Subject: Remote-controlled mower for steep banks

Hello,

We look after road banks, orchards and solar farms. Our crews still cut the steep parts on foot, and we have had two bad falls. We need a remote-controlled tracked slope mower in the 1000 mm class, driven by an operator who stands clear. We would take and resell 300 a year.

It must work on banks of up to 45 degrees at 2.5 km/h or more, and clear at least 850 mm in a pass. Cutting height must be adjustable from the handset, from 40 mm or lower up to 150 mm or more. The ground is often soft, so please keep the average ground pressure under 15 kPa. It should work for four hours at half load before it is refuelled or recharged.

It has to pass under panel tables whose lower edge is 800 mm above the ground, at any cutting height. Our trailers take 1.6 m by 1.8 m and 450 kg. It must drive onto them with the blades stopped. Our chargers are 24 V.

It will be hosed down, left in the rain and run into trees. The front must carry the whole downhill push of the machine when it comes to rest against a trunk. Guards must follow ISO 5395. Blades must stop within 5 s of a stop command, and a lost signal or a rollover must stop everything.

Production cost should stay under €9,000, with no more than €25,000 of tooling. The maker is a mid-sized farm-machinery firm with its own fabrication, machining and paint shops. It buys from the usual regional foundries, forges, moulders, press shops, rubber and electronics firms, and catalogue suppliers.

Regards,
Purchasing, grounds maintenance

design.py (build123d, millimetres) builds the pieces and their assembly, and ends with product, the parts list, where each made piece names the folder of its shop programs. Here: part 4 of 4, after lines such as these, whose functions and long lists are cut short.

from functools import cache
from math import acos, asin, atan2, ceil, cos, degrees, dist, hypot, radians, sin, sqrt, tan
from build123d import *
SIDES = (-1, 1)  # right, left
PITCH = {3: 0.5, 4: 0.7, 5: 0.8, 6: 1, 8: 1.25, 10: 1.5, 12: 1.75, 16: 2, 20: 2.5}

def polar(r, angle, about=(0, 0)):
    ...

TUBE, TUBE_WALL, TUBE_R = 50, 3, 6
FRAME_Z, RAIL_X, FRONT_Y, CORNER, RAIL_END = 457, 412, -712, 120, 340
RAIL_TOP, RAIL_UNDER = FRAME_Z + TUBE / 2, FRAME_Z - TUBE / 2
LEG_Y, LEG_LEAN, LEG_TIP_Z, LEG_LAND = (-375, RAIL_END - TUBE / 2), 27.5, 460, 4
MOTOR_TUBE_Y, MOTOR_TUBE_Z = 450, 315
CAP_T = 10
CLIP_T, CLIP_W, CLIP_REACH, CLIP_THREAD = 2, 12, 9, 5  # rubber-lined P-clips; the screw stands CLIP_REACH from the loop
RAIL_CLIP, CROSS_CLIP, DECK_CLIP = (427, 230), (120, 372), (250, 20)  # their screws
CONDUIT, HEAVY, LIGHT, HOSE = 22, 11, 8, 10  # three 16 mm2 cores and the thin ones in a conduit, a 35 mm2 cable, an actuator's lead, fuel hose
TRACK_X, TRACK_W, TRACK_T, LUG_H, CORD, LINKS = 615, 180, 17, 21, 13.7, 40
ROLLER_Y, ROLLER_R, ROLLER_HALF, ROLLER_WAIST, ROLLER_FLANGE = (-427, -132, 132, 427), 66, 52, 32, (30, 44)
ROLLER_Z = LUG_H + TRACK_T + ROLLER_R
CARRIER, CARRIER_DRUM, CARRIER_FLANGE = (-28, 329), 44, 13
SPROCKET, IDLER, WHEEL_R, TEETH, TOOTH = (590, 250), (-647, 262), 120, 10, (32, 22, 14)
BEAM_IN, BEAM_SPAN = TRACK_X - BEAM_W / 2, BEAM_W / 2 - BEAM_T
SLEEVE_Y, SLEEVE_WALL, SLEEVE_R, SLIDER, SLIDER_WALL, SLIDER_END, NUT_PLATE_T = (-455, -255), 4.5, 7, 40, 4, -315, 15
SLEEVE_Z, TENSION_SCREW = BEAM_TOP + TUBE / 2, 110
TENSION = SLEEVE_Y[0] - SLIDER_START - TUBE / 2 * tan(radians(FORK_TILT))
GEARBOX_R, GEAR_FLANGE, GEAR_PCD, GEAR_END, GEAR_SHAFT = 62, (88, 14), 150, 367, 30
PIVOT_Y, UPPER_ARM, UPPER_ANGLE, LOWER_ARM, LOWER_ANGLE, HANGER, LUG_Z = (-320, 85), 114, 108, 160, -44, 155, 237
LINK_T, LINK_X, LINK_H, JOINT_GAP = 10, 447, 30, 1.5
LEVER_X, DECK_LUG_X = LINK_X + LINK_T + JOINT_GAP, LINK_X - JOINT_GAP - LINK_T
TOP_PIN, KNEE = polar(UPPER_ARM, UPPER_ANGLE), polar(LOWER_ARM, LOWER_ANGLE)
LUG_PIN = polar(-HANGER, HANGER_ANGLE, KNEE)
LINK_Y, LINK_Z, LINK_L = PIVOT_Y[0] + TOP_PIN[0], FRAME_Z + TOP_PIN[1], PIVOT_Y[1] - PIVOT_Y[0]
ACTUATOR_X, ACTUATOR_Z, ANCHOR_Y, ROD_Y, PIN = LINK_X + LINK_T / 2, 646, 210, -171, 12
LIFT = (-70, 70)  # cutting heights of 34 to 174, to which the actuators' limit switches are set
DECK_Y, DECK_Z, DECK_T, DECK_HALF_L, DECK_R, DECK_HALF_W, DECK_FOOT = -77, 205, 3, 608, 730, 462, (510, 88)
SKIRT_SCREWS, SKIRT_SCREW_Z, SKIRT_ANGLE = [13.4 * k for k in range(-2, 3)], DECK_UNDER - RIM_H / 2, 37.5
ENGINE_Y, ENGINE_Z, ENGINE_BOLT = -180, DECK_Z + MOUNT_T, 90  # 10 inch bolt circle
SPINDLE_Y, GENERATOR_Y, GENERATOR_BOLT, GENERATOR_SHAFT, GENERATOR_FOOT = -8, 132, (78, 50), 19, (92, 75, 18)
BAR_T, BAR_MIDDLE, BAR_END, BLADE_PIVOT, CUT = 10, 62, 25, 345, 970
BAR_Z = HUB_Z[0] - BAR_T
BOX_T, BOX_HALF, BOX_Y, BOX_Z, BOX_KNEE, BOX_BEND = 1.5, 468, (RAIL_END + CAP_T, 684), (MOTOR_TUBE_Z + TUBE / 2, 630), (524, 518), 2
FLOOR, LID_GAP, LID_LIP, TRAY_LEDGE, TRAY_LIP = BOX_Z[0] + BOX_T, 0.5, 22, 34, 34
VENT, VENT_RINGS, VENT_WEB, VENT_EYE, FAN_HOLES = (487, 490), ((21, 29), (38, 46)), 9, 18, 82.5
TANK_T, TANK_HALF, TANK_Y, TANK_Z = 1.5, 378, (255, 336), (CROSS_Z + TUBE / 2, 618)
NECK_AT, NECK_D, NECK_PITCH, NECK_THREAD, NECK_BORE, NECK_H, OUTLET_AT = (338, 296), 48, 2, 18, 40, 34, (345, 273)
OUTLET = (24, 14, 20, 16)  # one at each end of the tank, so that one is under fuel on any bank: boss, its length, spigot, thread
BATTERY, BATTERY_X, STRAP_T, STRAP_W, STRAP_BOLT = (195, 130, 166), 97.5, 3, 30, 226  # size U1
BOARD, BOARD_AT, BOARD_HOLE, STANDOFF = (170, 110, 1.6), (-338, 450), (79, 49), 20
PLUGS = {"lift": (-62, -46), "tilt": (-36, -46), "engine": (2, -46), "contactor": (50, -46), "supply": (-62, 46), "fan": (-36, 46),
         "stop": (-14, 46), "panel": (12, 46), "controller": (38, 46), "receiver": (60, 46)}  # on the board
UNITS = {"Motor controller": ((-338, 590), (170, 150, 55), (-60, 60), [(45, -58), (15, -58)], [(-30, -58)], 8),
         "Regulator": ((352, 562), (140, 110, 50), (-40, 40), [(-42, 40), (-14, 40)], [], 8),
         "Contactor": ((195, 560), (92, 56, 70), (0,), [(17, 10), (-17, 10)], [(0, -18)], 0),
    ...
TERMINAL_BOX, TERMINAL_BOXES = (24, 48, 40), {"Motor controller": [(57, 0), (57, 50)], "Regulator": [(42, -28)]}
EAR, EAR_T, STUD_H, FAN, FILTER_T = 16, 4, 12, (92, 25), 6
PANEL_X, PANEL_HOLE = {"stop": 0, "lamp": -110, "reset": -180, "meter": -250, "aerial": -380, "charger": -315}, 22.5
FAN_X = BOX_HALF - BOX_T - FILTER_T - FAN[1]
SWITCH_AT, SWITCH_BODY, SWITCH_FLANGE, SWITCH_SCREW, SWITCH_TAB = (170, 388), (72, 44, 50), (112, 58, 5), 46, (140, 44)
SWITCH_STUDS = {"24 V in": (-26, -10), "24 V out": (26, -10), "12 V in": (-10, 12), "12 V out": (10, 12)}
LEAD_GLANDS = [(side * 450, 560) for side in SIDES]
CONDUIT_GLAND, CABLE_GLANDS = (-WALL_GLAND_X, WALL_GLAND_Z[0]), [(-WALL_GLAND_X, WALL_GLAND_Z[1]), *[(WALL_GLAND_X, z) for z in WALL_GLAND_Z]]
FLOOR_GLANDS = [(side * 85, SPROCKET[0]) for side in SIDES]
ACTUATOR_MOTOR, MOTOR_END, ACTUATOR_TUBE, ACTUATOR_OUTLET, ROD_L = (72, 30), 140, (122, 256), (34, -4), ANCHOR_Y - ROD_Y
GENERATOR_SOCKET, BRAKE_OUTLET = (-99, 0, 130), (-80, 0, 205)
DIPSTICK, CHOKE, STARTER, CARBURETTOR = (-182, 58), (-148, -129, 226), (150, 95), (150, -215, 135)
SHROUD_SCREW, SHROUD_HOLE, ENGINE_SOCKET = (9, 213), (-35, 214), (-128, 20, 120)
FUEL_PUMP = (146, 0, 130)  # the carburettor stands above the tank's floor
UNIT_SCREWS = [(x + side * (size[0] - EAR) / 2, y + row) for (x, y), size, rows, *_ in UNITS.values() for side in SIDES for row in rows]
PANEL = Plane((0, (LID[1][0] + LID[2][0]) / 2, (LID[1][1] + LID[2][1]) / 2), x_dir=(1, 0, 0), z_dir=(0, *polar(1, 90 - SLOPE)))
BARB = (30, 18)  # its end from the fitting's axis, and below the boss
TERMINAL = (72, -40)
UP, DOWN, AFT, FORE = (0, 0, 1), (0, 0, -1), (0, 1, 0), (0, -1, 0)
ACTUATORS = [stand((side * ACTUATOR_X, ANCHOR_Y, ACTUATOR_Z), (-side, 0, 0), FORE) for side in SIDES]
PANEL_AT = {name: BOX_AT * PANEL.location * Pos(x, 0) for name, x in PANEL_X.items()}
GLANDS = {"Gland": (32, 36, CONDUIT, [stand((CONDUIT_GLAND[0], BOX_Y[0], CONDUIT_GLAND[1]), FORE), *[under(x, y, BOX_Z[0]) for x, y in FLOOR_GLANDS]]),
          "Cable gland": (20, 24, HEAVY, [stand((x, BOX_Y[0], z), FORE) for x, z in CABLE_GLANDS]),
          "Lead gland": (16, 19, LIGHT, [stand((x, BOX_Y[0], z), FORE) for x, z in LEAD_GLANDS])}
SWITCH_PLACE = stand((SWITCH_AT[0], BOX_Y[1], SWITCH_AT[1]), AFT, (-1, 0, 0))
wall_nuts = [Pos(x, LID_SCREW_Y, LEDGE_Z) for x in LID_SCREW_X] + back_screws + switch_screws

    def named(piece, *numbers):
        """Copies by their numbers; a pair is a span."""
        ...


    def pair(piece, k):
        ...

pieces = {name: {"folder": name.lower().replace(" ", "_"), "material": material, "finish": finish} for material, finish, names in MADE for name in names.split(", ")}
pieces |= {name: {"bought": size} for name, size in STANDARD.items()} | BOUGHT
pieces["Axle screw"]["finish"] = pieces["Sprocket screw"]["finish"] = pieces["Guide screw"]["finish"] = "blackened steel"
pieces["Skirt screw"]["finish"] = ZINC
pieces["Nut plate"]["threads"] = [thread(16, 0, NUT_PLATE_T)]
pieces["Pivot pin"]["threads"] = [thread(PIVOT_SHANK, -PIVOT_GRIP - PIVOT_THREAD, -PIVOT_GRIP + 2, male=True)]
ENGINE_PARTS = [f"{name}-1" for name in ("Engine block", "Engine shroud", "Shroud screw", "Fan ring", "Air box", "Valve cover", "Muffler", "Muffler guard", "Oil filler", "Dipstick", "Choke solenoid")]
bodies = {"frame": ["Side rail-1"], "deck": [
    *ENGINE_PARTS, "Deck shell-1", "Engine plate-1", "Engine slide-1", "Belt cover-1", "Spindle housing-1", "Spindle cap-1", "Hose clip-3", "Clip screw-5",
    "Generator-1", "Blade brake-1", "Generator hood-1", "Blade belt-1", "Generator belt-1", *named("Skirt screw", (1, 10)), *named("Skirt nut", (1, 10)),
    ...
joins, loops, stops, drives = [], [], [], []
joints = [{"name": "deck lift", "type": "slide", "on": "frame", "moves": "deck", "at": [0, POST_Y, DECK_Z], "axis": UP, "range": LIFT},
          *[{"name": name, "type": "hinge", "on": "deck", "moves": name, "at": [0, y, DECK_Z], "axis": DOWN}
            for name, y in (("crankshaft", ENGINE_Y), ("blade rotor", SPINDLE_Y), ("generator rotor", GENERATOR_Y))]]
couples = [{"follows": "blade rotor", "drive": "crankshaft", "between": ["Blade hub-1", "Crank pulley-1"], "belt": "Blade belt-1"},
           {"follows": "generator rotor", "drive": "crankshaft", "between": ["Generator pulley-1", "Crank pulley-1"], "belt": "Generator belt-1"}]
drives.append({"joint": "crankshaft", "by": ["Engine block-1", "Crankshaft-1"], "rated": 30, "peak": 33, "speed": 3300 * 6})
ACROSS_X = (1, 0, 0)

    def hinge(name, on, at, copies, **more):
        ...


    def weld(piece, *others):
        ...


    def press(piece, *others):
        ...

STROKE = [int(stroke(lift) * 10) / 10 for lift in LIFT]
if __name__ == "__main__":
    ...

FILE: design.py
    for n, (side, hand) in enumerate(zip(SIDES, ("right", "left")), 1):
        x, rail, beam, plate = side * TRACK_X, f"Side rail-{n}", f"Track beam-{n}", f"{hand.title()} motor plate-1"
        weld(rail, f"Corner tube-{n}", f"Rail cap-{n}", f"Inner fin-{n}", *pair("Leg", n), *pair("Pivot sleeve", n), *pair("Crush sleeve", n))  # MIG throughout
        weld(beam, plate, f"Beam web-{n}", f"Tension sleeve-{n}", *pair("Leg", n), *pair("Carrier bracket", n))
        weld("Front tube-1", f"Corner tube-{n}")
        weld("Cross tube-1", f"Leg-{2 * n}")
        weld("Motor tube-1", plate, f"Crush sleeve-{4 + n}")
        weld(f"Tension sleeve-{n}", f"Nut plate-{n}")
        weld(f"Slider-{n}", f"Slider cap-{n}", f"Fork back-{n}")
        weld(f"Fork back-{n}", *pair("Fork cheek", n))
        for tie in ("Fin web", "Fin block"):  # with a pin through the eyes
            weld(f"{tie}-{n}", f"Inner fin-{n}", f"Outer fin-{n}")
        weld(f"Clevis foot-{n}", f"Link-{n}", *pair("Clevis cheek", n))
        weld("Deck shell-1", f"Deck rim-{n}", f"Deck rib-{n}", f"Lug gusset-{n}", f"Post pad-{n}", f"Jack lug-{n}", *pair("Corner plate", n), *pair("Deck lug", n), *pair("Post stiffener", n))
        for stiffener in pair("Post stiffener", n):
            weld(stiffener, f"Post pad-{n}", *pair("Deck rib", 1))
        weld("Box tray-1", f"Box side-{n}", f"Battery stop-{n}")
        joins += [[holder, f"Battery pad-{k}", "glue"] for k, holder in enumerate(("Battery strap-1", "Battery strap-1", "Battery stop-2"), 3 * n - 2)]
        press("Spindle housing-1", f"Spindle outer ring-{n}")
        press("Spindle shaft-1", f"Spindle inner ring-{n}")
        hinge(f"blade {n}", "blade rotor", [0, SPINDLE_Y + side * BLADE_PIVOT, BAR_Z], [f"Blade-{n}"], axis=UP, holds_by="load")  # flung out by its own mass

        hinge(f"{hand} sprocket", "frame", [x, *SPROCKET], [f"{name}-{n}" for name in ("Sprocket", "Gearmotor shaft", "Sprocket key", "End washer", "Lock washer", "Sprocket screw")])
        drives.append({"joint": f"{hand} sprocket", "by": [f"Gearmotor-{n}", f"Gearmotor shaft-{n}"], "rated": 250, "peak": 380, "speed": 360, "brake": True})  # fuelled, on 45 degrees: 190 N m to hold, 210 to climb
        bodies[f"{hand} fork"] = [f"Slider-{n}", f"Slider cap-{n}", f"Fork back-{n}", f"Idler axle-{n}", *pair("Fork cheek", n), *pair("Idler spacer", n), *pair("Idler inner ring", n),
                                  *pair("Axle shim", 10 + n), *pair("Axle washer", 10 + n), *pair("Axle screw", 10 + n)]
        bodies[f"{hand} tension screw"] = [f"Tension screw-{n}", f"Tension nut-{n}"]
        turns, off = (ceil(travel / PITCH[16]) * 360 for travel in (TENSION, SLEEVE_Y[1] + NUT_PLATE_T - SLIDER_END - CAP_T + 2))
        joints.append({"name": f"{hand} tension screw", "type": "screw", "on": "frame", "moves": f"{hand} tension screw", "at": [x, SLEEVE_Y[1], SLEEVE_Z], "axis": AFT,
                       "pitch": PITCH[16], "range": [0, off], "comes_out": True, "holds_by": [f"Tension nut-{n}", f"Nut plate-{n}"]})
        joints.append({"name": f"{hand} tension", "type": "slide", "on": "frame", "moves": f"{hand} fork", "at": [x, SLEEVE_Y[0], SLEEVE_Z], "axis": AFT,
                       "range": [0, round(TENSION, 1)], "after": {f"{hand} tension screw": turns}})
        # The screw pushes the fork forward against the track, and has 30 mm left to take up wear; here the slide starts at the taut track
        stops += [{"joint": f"{hand} tension", "at": 0, "between": [f"Idler-{n}", f"Track-{n}"]}, {"joint": f"{hand} tension", "at": round(TENSION, 1), "between": [f"Fork back-{n}", f"Tension sleeve-{n}"]}]
        hinge(f"{hand} idler", f"{hand} fork", [x, *IDLER], [f"Idler-{n}", *pair("Idler outer ring", n)])
        press(f"Idler-{n}", *pair("Idler outer ring", n))
        wheels = [(f"{hand} roller {k}", f"Roller-{4 * n - 4 + k}", 4 * n - 4 + k, (y, ROLLER_Z)) for k, y in enumerate(ROLLER_Y, 1)] + [(f"{hand} carrier", f"Carrier roller-{n}", 8 + n, CARRIER)]
        for name, wheel, k, at in wheels:
            hinge(name, "frame", [x, *at], [wheel, *pair("Roller outer ring", k)])
            press(wheel, *pair("Roller outer ring", k))
        for name, wheel in [(f"{hand} idler", f"Idler-{n}")] + [w[:2] for w in wheels]:
            couples.append({"follows": name, "drive": f"{hand} sprocket", "between": [wheel, f"Sprocket-{n}"], "belt": f"Track-{n}"})

        for k, (end, y) in enumerate(zip(("front", "rear"), PIVOT_Y), 2 * n - 1):
            lever, hanger = f"{hand} {end} lever", f"{hand} {end} hanger"
            hinge(lever, "frame", [side * LEVER_X, y, FRAME_Z], [f"Lever-{k}", f"Pivot bush-{k}", f"Link bush-{k}", f"Link screw-{4 + k}", f"Link nut-{4 + k}"])
            hinge(hanger, lever, [side * LEVER_X, y + KNEE[0], FRAME_Z + KNEE[1]], [f"Hanger-{k}", *named("Link bush", 4 + k, 8 + k)])
            loops.append({"between": [hanger, "deck"], "at": [side * LINK_X, y + LUG_PIN[0], LUG_Z], "axis": ACROSS_X})
            press(f"Lever-{k}", f"Pivot bush-{k}", f"Link bush-{k}")
            press(f"Hanger-{k}", *named("Link bush", 4 + k, 8 + k))
        hinge(f"{hand} link", f"{hand} front lever", [side * LEVER_X, LINK_Y, LINK_Z],
              [f"Link-{n}", f"Clevis foot-{n}", *pair("Clevis cheek", n), f"Clevis screw-{n}", f"Actuator nut-{2 + n}", *pair("Link screw", n), *pair("Link nut", n)])
        loops.append({"between": [f"{hand} link", f"{hand} rear lever"], "at": [side * LEVER_X, LINK_Y + LINK_L, LINK_Z], "axis": ACROSS_X})
        hinge(f"{hand} actuator", "frame", [side * ACTUATOR_X, ANCHOR_Y, ACTUATOR_Z], [f"Actuator housing-{n}", f"Actuator motor cap-{n}", f"Actuator tube-{n}"])
        bodies[f"{hand} rod"] = [f"Actuator rod-{n}"]
        joints.append({"name": f"{hand} lift", "type": "slide", "on": f"{hand} actuator", "moves": f"{hand} rod", "at": [side * ACTUATOR_X, 0, ACTUATOR_Z], "axis": FORE, "range": STROKE})
        loops.append({"between": [f"{hand} rod", f"{hand} link"], "at": [side * ACTUATOR_X, ROD_Y, ACTUATOR_Z], "axis": ACROSS_X})
        drives.append({"joint": f"{hand} lift", "by": [f"Actuator tube-{n}", f"Actuator rod-{n}"], "rated": 4000, "peak": 4800, "speed": 6,
                       "brake": True})  # no brake, but a screw that locks itself
    weld("Engine plate-1", "Deck shell-1", *named("Jack lug", (1, 3)))
    press("Spindle shaft-1", "Blade hub-1")
    press("Spindle housing-1", "Spindle cap-1")
    joins.append(["Box tray-1", "Lid seal-1", "glue"])
    weld("Tank front-1", "Tank back-1", "Filler neck-1", *pair("Outlet boss", 1))  # TIG, leak tested
    weld("Tank back-1", *named("Tank boss", (1, 4)))
    FLOOR_NUTS = named("Clinch nut", (len(wall_nuts) + 1, len(wall_nuts) + len(UNIT_SCREWS)))
    press("Box tray-1", *named("Clinch nut", (1, len(wall_nuts))), *FLOOR_NUTS, *named("Standoff", (1, 4)))  # self-clinching: the sheet flows into an undercut

    def put(copies, way=None, travel=60):
        return {"put": [copies] if isinstance(copies, str) else copies, **({"from": list(way), "travel": travel} if way else {})}

    def built(name, steps, way, travel):
        return [{"group": name, "steps": steps}, put("@" + name, way, travel)]

    def out(side):
        return side, 0, 0

    def wheel_steps(wheel, axle, ring, spacer, k, j):
        """Axle, bearings and spacers go into a wheel on the bench."""
        steps = [put(wheel), put(axle, ACROSS_X, 160)]
        for end, bearing, collar in zip(SIDES, (2 * k - 1, 2 * k), pair(spacer, j)):
            steps += [put([f"{ring} inner ring-{bearing}", f"{ring} outer ring-{bearing}"], out(end), 50), put(collar, out(end), 30)]
        return steps

    def axle_screws(k, way):
        return [put(pair("Axle shim", k), way)] + [put(f"{name}-{j}", out(end), 40) for end, j in zip(SIDES, (2 * k - 1, 2 * k)) for name in ("Axle washer", "Axle screw")]

    HANDS = list(enumerate(SIDES, 1))
    frame = [put("Front tube-1")]
    for n, side in HANDS:
        frame += [put(f"Corner tube-{n}", UP), put(f"Side rail-{n}", UP), put(f"Rail cap-{n}", AFT), put(pair("Pivot sleeve", n) + pair("Crush sleeve", n), out(side), 80),
                  *[put(f"{name}-{n}", out(side)) for name in ("Inner fin", "Fin block", "Fin web", "Outer fin")],
                  put(pair("Leg", n), DOWN), put(f"Track beam-{n}", DOWN), put(f"Beam web-{n}", AFT), put(pair("Carrier bracket", n), UP), put(f"Tension sleeve-{n}", UP), put(f"Nut plate-{n}", UP),
                  put(f"{('Right', 'Left')[n - 1]} motor plate-1", out(-side))]
    order = frame + [put("Cross tube-1", DOWN, 120), put("Motor tube-1", UP, 80), put(pair("Crush sleeve", 3), UP),
                     put(["Conduit clip-1", "Cable clip-1"], UP), put(pair("Clip screw", 1), UP, 15), put(pair("Hose clip", 1), FORE), put(pair("Clip screw", 2), FORE, 15)]
    for n, side in HANDS:
        for k in range(4 * n - 3, 4 * n + 1):
            order += built(f"roller {k}", wheel_steps(f"Roller-{k}", f"Roller axle-{k}", "Roller", "Roller spacer", k, k), DOWN, 120) + axle_screws(k, DOWN)
        order += built(f"carrier {n}", wheel_steps(f"Carrier roller-{n}", f"Carrier axle-{n}", "Roller", "Carrier spacer", 8 + n, n), UP, 100) + axle_screws(8 + n, UP)
        order += built(f"fork {n}", [put(f"Slider-{n}"), put(f"Slider cap-{n}", AFT), put(f"Fork back-{n}", FORE), put(pair("Fork cheek", n), FORE, 160)], FORE, 170)
        order += built(f"idler {n}", wheel_steps(f"Idler-{n}", f"Idler axle-{n}", "Idler", "Idler spacer", n, n), FORE, 160) + axle_screws(10 + n, FORE)
        order += built(f"tensioner {n}", [put(f"Tension screw-{n}"), put(f"Tension nut-{n}", FORE, 90)], AFT, 70)
        order += [put([f"Gearmotor-{n}", f"Gearmotor shaft-{n}"], out(side), 400), put(named("Gearmotor screw", (4 * n - 3, 4 * n)), out(side)), put(named("Gearmotor nut", (4 * n - 3, 4 * n)), out(-side), 420),
                  put(f"Sprocket key-{n}", AFT, 15), *[put(f"{name}-{n}", out(side)) for name in ("Sprocket", "End washer", "Lock washer", "Sprocket screw")]]
    deck = [put("Deck shell-1"), put("Engine plate-1", UP), put(named("Jack lug", (1, 3)) + named("Deck lug", (1, 4)), UP), *[put(pair(name, 1), DOWN) for name in ("Deck rim", "Deck rib", "Lug gusset", "Post pad")],
            put(named("Post stiffener", (1, 4)), DOWN), put(named("Corner plate", (1, 4)), DOWN, 130), put("Hose clip-3", UP), put("Clip screw-5", UP, 15),
            put(pair("Post washer", 1), UP), put(pair("Post", 1), UP), put(pair("Post washer", 2), DOWN), put(pair("Post nut", 1), DOWN),
            *[step for k, way in enumerate((AFT, AFT, FORE), 1) for step in built(f"jack {k}", [put(f"Jack screw-{k}"), put(f"Jack nut-{k}", -Vector(way))], way, 45)],
            put(["Generator-1", "Blade brake-1", "Generator shaft-1"], UP), put(named("Generator washer", (1, 4)), UP, 10), put(named("Generator screw", (1, 4)), UP, 35), put("Generator key-1", ACROSS_X, 15),
            *[put(name, DOWN) for name in ("Generator pulley-1", "Pulley washer-1", "Pulley screw-1")],
            *built("spindle", [put("Spindle housing-1"), put(["Spindle inner ring-1", "Spindle outer ring-1"], DOWN), put("Spindle spacer-1", UP, 130),
                               put(["Spindle inner ring-2", "Spindle outer ring-2"], UP)], UP, 80), put(named("Spindle screw", (1, 4)), UP, 30),
            *built("blade hub", [put("Spindle shaft-1"), put("Blade hub-1", UP, 160), put("Spindle collar-1", UP, 130)], DOWN, 140), put("End washer-4", UP, 30), put("Lock washer-3", UP, 30), put("End bolt-1", UP, 50), put("Spindle cap-1", UP, 15),
            *built("engine", [put([*ENGINE_PARTS, "Crankshaft-1"]), put("Engine slide-1", DOWN, 70), put(named("Engine screw", (1, 4)), DOWN, 40)], UP, 100),
            put(named("Engine washer", (1, 4)), UP, 10), put(named("Slide bolt", (1, 4)), UP, 25), put("Crank key-1", ACROSS_X, 15),
            *[put(name, DOWN, 70) for name in ("Crank pulley-1", "End washer-3", "Crank bolt-1")], put("Generator hood-1", UP, 70), put(named("Hood screw", (1, 4)), UP),
            {"put": ["Generator belt-1"], "in_place": "wound"}, {"put": ["Blade belt-1"], "in_place": "wound"},  # endless: laid on with the jacks backed off
            put("Belt cover-1", DOWN, 100), put(named("Cover screw", (1, 4)), DOWN), *[{"put": pair("Cover nut", n), "path": [[0, 0, 15], [side * 90, 0, 0], [0, 0, 400]]} for n, side in HANDS],
            *built("blades", [put("Blade bar-1"), put(pair("Blade", 1), DOWN), put(pair("Blade bolt", 1), DOWN), put(pair("Blade nut", 1), UP)], DOWN, 50), put(named("Bar bolt", (1, 4)), DOWN),
            put(pair("Skirt", 1), DOWN), put(pair("Skirt strip", 1), DOWN, 110),
            *[put(f"Skirt {name}-{5 * j + k + 1}", (*polar(way, 90 * end + a), 0), travel)
              for j, end in enumerate(SIDES) for k, a in enumerate(SKIRT_SCREWS) for name, way, travel in (("screw", 1, 25), ("nut", -1, 12))]]
    order += [{"group": "deck", "steps": deck}]
    for n, side in HANDS:
        order += [put(f"Guide bracket-{n}", UP, 130), put(pair("Guide screw", n), out(side), 80), put(pair("Guide nut", n), out(-side), 20)]
    order += [put("@deck", DOWN, 600), put(pair("Linear bush", 1), UP, 260), put(named("Bush screw", (1, 8)), UP, 20), put(pair("Post collar", 1), UP), put(pair("Collar bolt", 1), UP)]
    for n, side in HANDS:
        for k in (2 * n - 1, 2 * n):
            order += built(f"lever {k}", [put(f"Lever-{k}"), put([f"Pivot bush-{k}", f"Link bush-{k}"], out(-side), 20),
                                          *built(f"hanger {k}", [put(f"Hanger-{k}"), put(f"Link bush-{4 + k}", out(side), 20), put(f"Link bush-{8 + k}", out(-side), 20)], out(-side), 20),
                                          put(f"Link screw-{4 + k}", out(-side), 40), put(f"Link nut-{4 + k}", out(side), 15)], out(side), 15)
            order += [put(f"Pivot pin-{k}", out(side), 120), put(f"Pivot washer-{k}", out(-side), 35), put(f"Pivot nut-{k}", out(-side), 35),
                      {"put": [f"Link screw-{8 + k}"], "path": [[side * 30, 0, 0], [0, 0, 60]]}, put(f"Link nut-{8 + k}", out(-side), 15)]
        order += built(f"link {n}", [put(f"Link-{n}"), put(f"Clevis foot-{n}", UP), put(pair("Clevis cheek", n), UP)], UP, 80) + [put(pair("Link screw", n), out(side), 40), put(pair("Link nut", n), out(-side), 15)]
        order += [put([f"Actuator {name}-{n}" for name in ("housing", "motor cap", "tube", "rod")], UP, 120), put([f"Anchor screw-{n}", f"Clevis screw-{n}"], out(side), 80), put(named("Actuator nut", n, 2 + n), out(-side), 25)]
    box = [put("Box tray-1"), put(named("Clinch nut", (1, 4)), DOWN, 10), put(named("Clinch nut", (5, len(wall_nuts))), FORE, 10), put(FLOOR_NUTS + named("Standoff", (1, 4)), DOWN, STANDOFF + 5),
           *[put(f"Box side-{n}", out(side)) for n, side in HANDS], {"put": pair("Battery stop", 1), "path": [[0, 0, 40], [0, 40, 0], [0, 0, 270]]}, put(named("Battery pad", 3, 6), FORE, 20),
           put("Control board-1", UP, 300), put(named("Board screw", (1, 4)), UP, 300),
           put([f"{name}-1" for name in UNITS], UP, 100), put(named("Unit screw", (1, len(UNIT_SCREWS))), UP, 100),
           *[step for n, side in HANDS for step in (put(f"Vent filter-{n}", out(-side)), put(f"Fan-{n}", out(-side)),
                                                    put(named("Fan screw", (4 * n - 3, 4 * n)), out(side), 45), put(named("Fan nut", (4 * n - 3, 4 * n)), out(-side), 15),
                                                    put(f"Vent cowl-{n}", out(side)), put(named("Cowl screw", (4 * n - 3, 4 * n)), out(side), 15), put(named("Cowl nut", (4 * n - 3, 4 * n)), out(-side), 15))],
           put("Main switch-1", AFT, 70), put(pair("Switch screw", 1), AFT, 15), put("Lid seal-1", UP, 15),
           *[put(f"{name}{part}-{k}", place.z_axis.direction * way, 15) for name, (*_, places) in GLANDS.items() for k, place in enumerate(places, 1) for part, way in ((" seal", 1), ("", 1), (" nut", -1))]]
    order += built("box", box, UP, 320) + [put(pair("Box washer", 1), AFT, 10), put(pair("Box bolt", 1), AFT, 25)]
    order += built("tank", [put("Tank front-1"), put("Filler neck-1", UP), put(pair("Outlet boss", 1), DOWN), put("Tank back-1", AFT, 90), put(named("Tank boss", (1, 4)), AFT),
                            put(["Fuel elbow-1", "Fuel tap-1"], DOWN)], UP, 320)
    order += [*[{"put": named(name, (1, 4)), "path": [[0, 50, 0], [0, 0, 300]]} for name in ("Tank washer", "Tank bolt")], put("Fuel cap-1", UP), put("Battery-1", UP, 300), put("Battery-2", UP, 300),
              *built("strap", [put("Battery strap-1"), put(named("Battery pad", 1, 4), DOWN, 20), put("Battery pad-2", out(1), 20), put("Battery pad-5", out(-1), 20)], UP, 180),
              {"put": pair("Strap screw", 1), "path": [[0, 0, -73], [0, 60, 0], [0, 0, -200]]}, put(pair("Strap nut", 1), UP, 300)]
    order += built("lid", [put("Box lid-1"), put([f"{name}-1" for name in ("Stop button", "Generator lamp", "Reset button", "Voltmeter", "Aerial", "Charging socket")], PANEL.z_dir),
                           put(named("Panel nut", (1, len(PANEL_X))), -PANEL.z_dir)], UP, 300)
    order += [put(named("Lid washer", (1, 4)), UP, 10), put(named("Lid screw", (1, 4)), UP, 15), put(named("Lid screw", (5, 7)), AFT, 15), {"put": ["Track-1"], "in_place": "wound"}, {"put": ["Track-2"], "in_place": "wound"}]  # endless: levered on with the idlers drawn back

    def laid(d, places):
        """Points and directions along straight runs, whose corners are bent to more than three diameters."""
        path, r = [Vector(p) for p in places], 3.3 * d
        ways = [(b - a).normalized() for a, b in zip(path, path[1:])]
        found = [(path[0], ways[0])]
        for p, a, b in zip(path[1:], ways, ways[1:]):
            half = radians(a.get_angle(b)) / 2
            middle = [(p + (b - a).normalized() * r * (1 / cos(half) - 1), (a + b).normalized())] * (half > 0.4)
            found += [(p - a * r * tan(half), a), *middle, (p + b * r * tan(half), b)]
        return [*found, (path[-1], ways[-1])]

    def lead(d, fixed, moving=(), body="deck", finish="black rubber"):
        """The corners of its way on the frame; it starts on a moving body if it has corners there too, and hangs free between the two."""
        runs = [(name, laid(d, places)) for name, places in ((body, moving), ("frame", fixed)) if places]
        return {"d": d, "finish": finish, "through": [[name, list(p), list(way)] for name, points in runs for p, way in points]}

    def over(start, z, end, *bends):
        """Rises from a terminal, or carries on from a list of corners, runs level at z, and drops onto end."""
        return [*(start if isinstance(start, list) else [start, (*start[:2], z)]), *[(*at, z) for at in (*bends, end[:2])], end]

    def terminal(name, k):
        """A unit's studs, then its sockets."""
        (x, y), size, _, studs, sockets, _ = UNITS[name]
        u, v = (studs + sockets)[k]
        return x + u, y + v, FLOOR + size[2] + STUD_H

    def terminal_box(name, k, side=0):
        """Its top, or with side = 1 the middle of its left face."""
        (x, y), size, *_ = UNITS[name]
        u, v = TERMINAL_BOXES[name][k]
        return x + u + side * TERMINAL_BOX[0] / 2, y + v, FLOOR + size[2] + TERMINAL_BOX[2] - side * CONDUIT * 2 / 3

    def pole(n, k):
        return SIDES[n] * BATTERY_X + k * TERMINAL[0], MOTOR_TUBE_Y + TERMINAL[1], FLOOR + BATTERY[2] + 10

    def stud(name):
        x, y = SWITCH_STUDS[name]
        return tuple((SWITCH_PLACE * Pos(x, y + 5, 4 - SWITCH_BODY[2] - STUD_H)).position)

    def plug(name):
        return BOARD_AT[0] + PLUGS[name][0], BOARD_AT[1] + PLUGS[name][1], BOX_Z[0] + STANDOFF + BOARD[2]

    def from_lid(name, depth):
        return [tuple((PANEL_AT[name] * Pos(0, 0, -z)).position) for z in (depth, depth + 35)]

    def from_fan(side):
        return [(side * x, *VENT) for x in (FAN_X, FAN_X - 20)]

    def through_wall(at, inside):
        return [(at[0], y, at[1]) for y in (BOX_Y[0] - 45, inside)]

    def clipped(side, bore, z, at, inside):
        """Through a rail's clip, z above its lining, and on through the gland at."""
        x = side * (RAIL_CLIP[0] - CLIP_REACH - bore / 2)
        return [*[(x, RAIL_CLIP[1] + y, RAIL_TOP + CLIP_T + z) for y in (-30, 25)], *through_wall(at, inside)]

    def on_engine(x, y, z):
        return x, ENGINE_Y + y, ENGINE_Z + z

    def on_generator(x, y, z):
        return x, GENERATOR_Y + y, ENGINE_Z + z

    def motor_lead(k):
        (x, y), end = FLOOR_GLANDS[k], terminal_box("Motor controller", k, 1)
        return lead(CONDUIT, [(SIDES[k] * (BEAM_IN - GEAR_END - 14), *SPROCKET), (x, y, SPROCKET[1]), (x, y, end[2]), end])

    def actuator_lead(k, inside, z, socket):
        side, start = SIDES[k], (ACTUATORS[k] * Pos(*ACTUATOR_OUTLET, 34)).position
        return lead(LIGHT, over([(side * 410, 250, start.Z - 40), *through_wall(LEAD_GLANDS[k], inside)], z, terminal("Lift controller", socket)),
                    [start + way for way in ((0, 0, 0), (-side * 30, 0, 0), (-side * 30, 30, -10))], f"{('right', 'left')[k]} actuator")

    def plus(d, *way):
        return lead(d, over(*way), finish=RED)

    def plain(d, *way):
        return lead(d, over(*way))

    RED = "red rubber"
    EARTH, EARTH_POLE, SOLENOID = terminal("Motor controller", 1), pole(0, -1), on_engine(STARTER[0], STARTER[1] + 59, 120)
    BARB_X, BARB_Z, HOSE_X = OUTLET_AT[0] - BARB[0], TANK_Z[0] - OUTLET[1] - BARB[1], DECK_CLIP[0] - CLIP_REACH - HOSE / 2
    HOSE_Y, HOSE_Z = LEG_Y[1] - TUBE / 2 - CLIP_T - HOSE / 2, DECK_Z + CLIP_T + HOSE / 2
    CROSS_HOSE = [(BARB_X, OUTLET_AT[1]), (BARB_X - 45, OUTLET_AT[1]), (CROSS_CLIP[0] + 50, HOSE_Y)]
    # Supply rails
    #   28 V, 107 A: generator, three phases in conduit -> regulator -> main fuse -> batteries
    #   Charger, 24 V, up to 10 A: charging socket -> 15 A fuse at the battery's lug, 2.5 mm2 -> batteries
    #   24 V, 200 A: two batteries in series -> main fuse -> main switch -> contactor -> motor controller and brake chopper, 35 mm2
    #   24 V, 15 A: contactor -> lift fuse, 2.5 mm2 -> lift controller
    #   24 V, 3 A: main switch -> board fuse, 2.5 mm2 -> control board, with a 5 A fuse of its own -> fans, voltmeter, lamp; through stop button and tilt switch -> relays, blade brake, contactor coil
    #   12 V, 100 A: lower battery -> starter fuse -> the main switch's second pole -> starter, 35 mm2; the equaliser, behind both poles, keeps the two batteries level
    #   5 V, 0.5 A: the board's converter -> microcontroller and receiver
    # Track motors: phases, Hall sensors and brake in one conduit each, to the motor controller, 2 x 150 A peak, commanded by the board.
    # Downhill, the chopper burns what full batteries cannot take.
    # Actuators: 3.5 A each from the lift controller, which keeps them in step by their Hall sensors; their limit switches are inside.
    # Engine loom: starter and choke solenoids, ignition and blade brake from the board's relays. Receiver, reset button and stop loop: inputs of the board.
    # The stop button, the tilt switch or a lost signal drops all relays: the contactor opens, all brakes close, the lift stands and the ignition is earthed.
    cables = [
        # Heavy wiring in the box
        lead(HEAVY, [pole(0, 1), pole(1, -1)]),
        plus(HEAVY, pole(1, 1), 560, terminal("Main fuse", 0)),
        plus(HEAVY, terminal("Regulator", 0), 445, terminal("Main fuse", 1)),
        plus(HEAVY, terminal("Main fuse", 1), 425, stud("24 V in"), (280, 500)),
        plus(HEAVY, stud("24 V out"), 505, terminal("Contactor", 0)),
        plus(HEAVY, terminal("Contactor", 1), 465, terminal("Motor controller", 0)),
        plus(HEAVY, pole(1, -1), 560, terminal("Starter fuse", 0)),
        plus(HEAVY, terminal("Starter fuse", 1), 485, stud("12 V in")),
        plain(HEAVY, [EARTH_POLE, *[(x, EARTH_POLE[1], z) for x, z in ((EARTH_POLE[0], 560), (-246, 560), (-246, 480))]], 480, EARTH),
        plain(HEAVY, terminal("Regulator", 1), 565, EARTH_POLE),
        plus(LIGHT, terminal("Contactor", 1), 470, terminal("Brake chopper", 0)),
        plain(LIGHT, terminal("Regulator", 1), 435, terminal("Brake chopper", 1)),
        motor_lead(0),
        motor_lead(1),
        # Light wiring in the box
        plus(4, stud("24 V out"), 400, terminal("Board fuse", 0), (110, 640)),
        plus(4, terminal("Board fuse", 1), 445, plug("supply"), (-220, 540)),
        plain(4, EARTH, 440, plug("supply")),
        plus(4, terminal("Contactor", 1), 440, terminal("Lift fuse", 0)),
        plus(4, terminal("Lift fuse", 1), 400, terminal("Lift controller", 0), (-50, 610)),
        plain(4, EARTH, 425, terminal("Lift controller", 0), (-220, 570)),
        plus(4, stud("24 V out"), 410, terminal("Equaliser", 0)),
        plus(4, stud("12 V out"), 425, terminal("Equaliser", 1), (130, 600)),
        plain(4, EARTH, 430, terminal("Equaliser", 2), (-230, 560)),
        plain(5, terminal("Motor controller", 2), 430, plug("controller")),
        plain(4, terminal("Lift controller", 3), 410, plug("lift")),
        plain(4, terminal("Contactor", 2), 440, plug("contactor"), (-190, 530)),
        plain(4, terminal("Tilt switch", 0), 395, plug("tilt"), (-200, 550)),
        plain(4, terminal("Receiver", 1), 405, plug("receiver")),
        plain(3, from_fan(-1), 395, plug("fan")),
        plain(3, from_fan(1), 495, plug("fan"), (380, 520), (-290, 520)),
        # The lid's leads have loops, so that it lifts 300 before they are unplugged
        plain(5, from_lid("stop", 48), 600, plug("stop"), (-190, 440)),
        plain(4, from_lid("lamp", 40), 545, plug("panel"), (-350, 640)),
        plain(4, from_lid("reset", 42), 565, plug("panel"), (-130, 430)),
        plain(4, from_lid("meter", 40), 605, plug("panel"), (-160, 540)),
        plain(3, from_lid("aerial", 20), 530, terminal("Receiver", 0), (-110, 530)),
        plus(4, from_lid("charger", 25), 618, pole(1, 1), (-315, 515)),
        plain(4, from_lid("charger", 25), 618, EARTH_POLE, (-315, 515), (-370, 440)),
        # To the deck, each with a bow for the whole lift: generator, engine loom, starter, the engine's earth
        lead(CONDUIT, over([(-380, 160, 500), *clipped(-1, CONDUIT + HEAVY, CONDUIT / 2, CONDUIT_GLAND, 534)], 545, terminal_box("Regulator", 0), (-230, 534)),
             [on_generator(*at) for at in (GENERATOR_SOCKET, (-140, 0, 130), (-170, -32, 130))]),
        lead(HEAVY, over([(-340, 170, 530), *clipped(-1, CONDUIT + HEAVY, CONDUIT + HEAVY / 2, CABLE_GLANDS[0], 390)], 400, plug("engine")),
             [on_engine(*at) for at in ((ENGINE_SOCKET[0] - 12, *ENGINE_SOCKET[1:]), (-210, *ENGINE_SOCKET[1:]), (-210, 80, 230))]),
        lead(HEAVY, over([(390, 170, 500), *clipped(1, 2 * HEAVY, HEAVY / 2, CABLE_GLANDS[1], 380)], 450, stud("12 V out"), (230, 510)),
             [SOLENOID, on_engine(STARTER[0], 200, 120), on_engine(170, 210, 100)], finish=RED),
        lead(HEAVY, over([(370, 170, 510), *clipped(1, 2 * HEAVY, 1.5 * HEAVY, CABLE_GLANDS[2], 390)], 435, terminal("Regulator", 1)),
             [on_engine(*at) for at in ((STARTER[0] + 36, STARTER[1], 100), (230, STARTER[1], 100), (230, 90, 140))]),
        lead(5, [], [*[on_generator(*at) for at in (BRAKE_OUTLET, (-100, 0, BRAKE_OUTLET[2]), (-100, 0, 168), (-100, -70, 168))],
                     *[on_engine(ENGINE_SOCKET[0], ENGINE_SOCKET[1] + y, ENGINE_SOCKET[2]) for y in (100, 17)]]),  # the blade brake's
        actuator_lead(0, 390, 405, 2),
        actuator_lead(1, 510, 445, 1),
        # Fuel hose, SAE J30 R7, with a clamp on each barb: between the pick-ups, from the tap to the pump, from the pump to the carburettor
        lead(HOSE, [(side * x, y, BARB_Z) for side, run in zip(SIDES, (CROSS_HOSE, CROSS_HOSE[::-1])) for x, y in run]),
        lead(HOSE, [(350, 200, 368), *[(OUTLET_AT[0], OUTLET_AT[1] - BARB[0] - y, BARB_Z) for y in (15, 0)]],
             [on_engine(*FUEL_PUMP), on_engine(HOSE_X, *FUEL_PUMP[1:]), *[(HOSE_X, DECK_CLIP[1] + y, HOSE_Z) for y in (-80, 28)], (200, 73, 252)]),
        lead(HOSE, [], [on_engine(x, y, z) for (x, z), ys in (((FUEL_PUMP[0] - 10, FUEL_PUMP[2]), (-24, -70)), (CARBURETTOR[::2], (-140, CARBURETTOR[1] + 30))) for y in ys]),
    ]

    product = {
        "name": "Remote-controlled tracked slope mower", "yearly": 300, "pieces": pieces, "bodies": bodies, "joins": joins, "joints": joints, "loops": loops, "couples": couples,
        "stops": stops, "drives": drives, "order": order, "cables": cables,
        "spec": {"grams": 401000, "size": [1410, 1556, 712], "volts": 24,
                 "work": [{"drive": "right lift", "by": "motor", "out": "deck lift", "travel": LIFT[1] - LIFT[0], "newtons": 660, "rated": 4000}],
                 "loads": [{"joint": "right sprocket", "newton_metres": 250}, {"on": "Front tube-1", "newtons": 2800, "way": AFT, "at": [0, FRONT_Y - TUBE / 2, FRAME_Z]}]},
        "show": [{"move": {"right lift": STROKE[1]}, "seconds": 1}, {"move": {"right lift": STROKE[0] * 0.7, "crankshaft": 1080}, "seconds": 1.75},
                 {"move": {"right sprocket": 360, "left sprocket": 360, "crankshaft": 2520}, "seconds": 2, "steady": True},
                 {"move": {"right sprocket": 540, "left sprocket": 180, "crankshaft": 3420}, "seconds": 1.25, "steady": True}],
    }
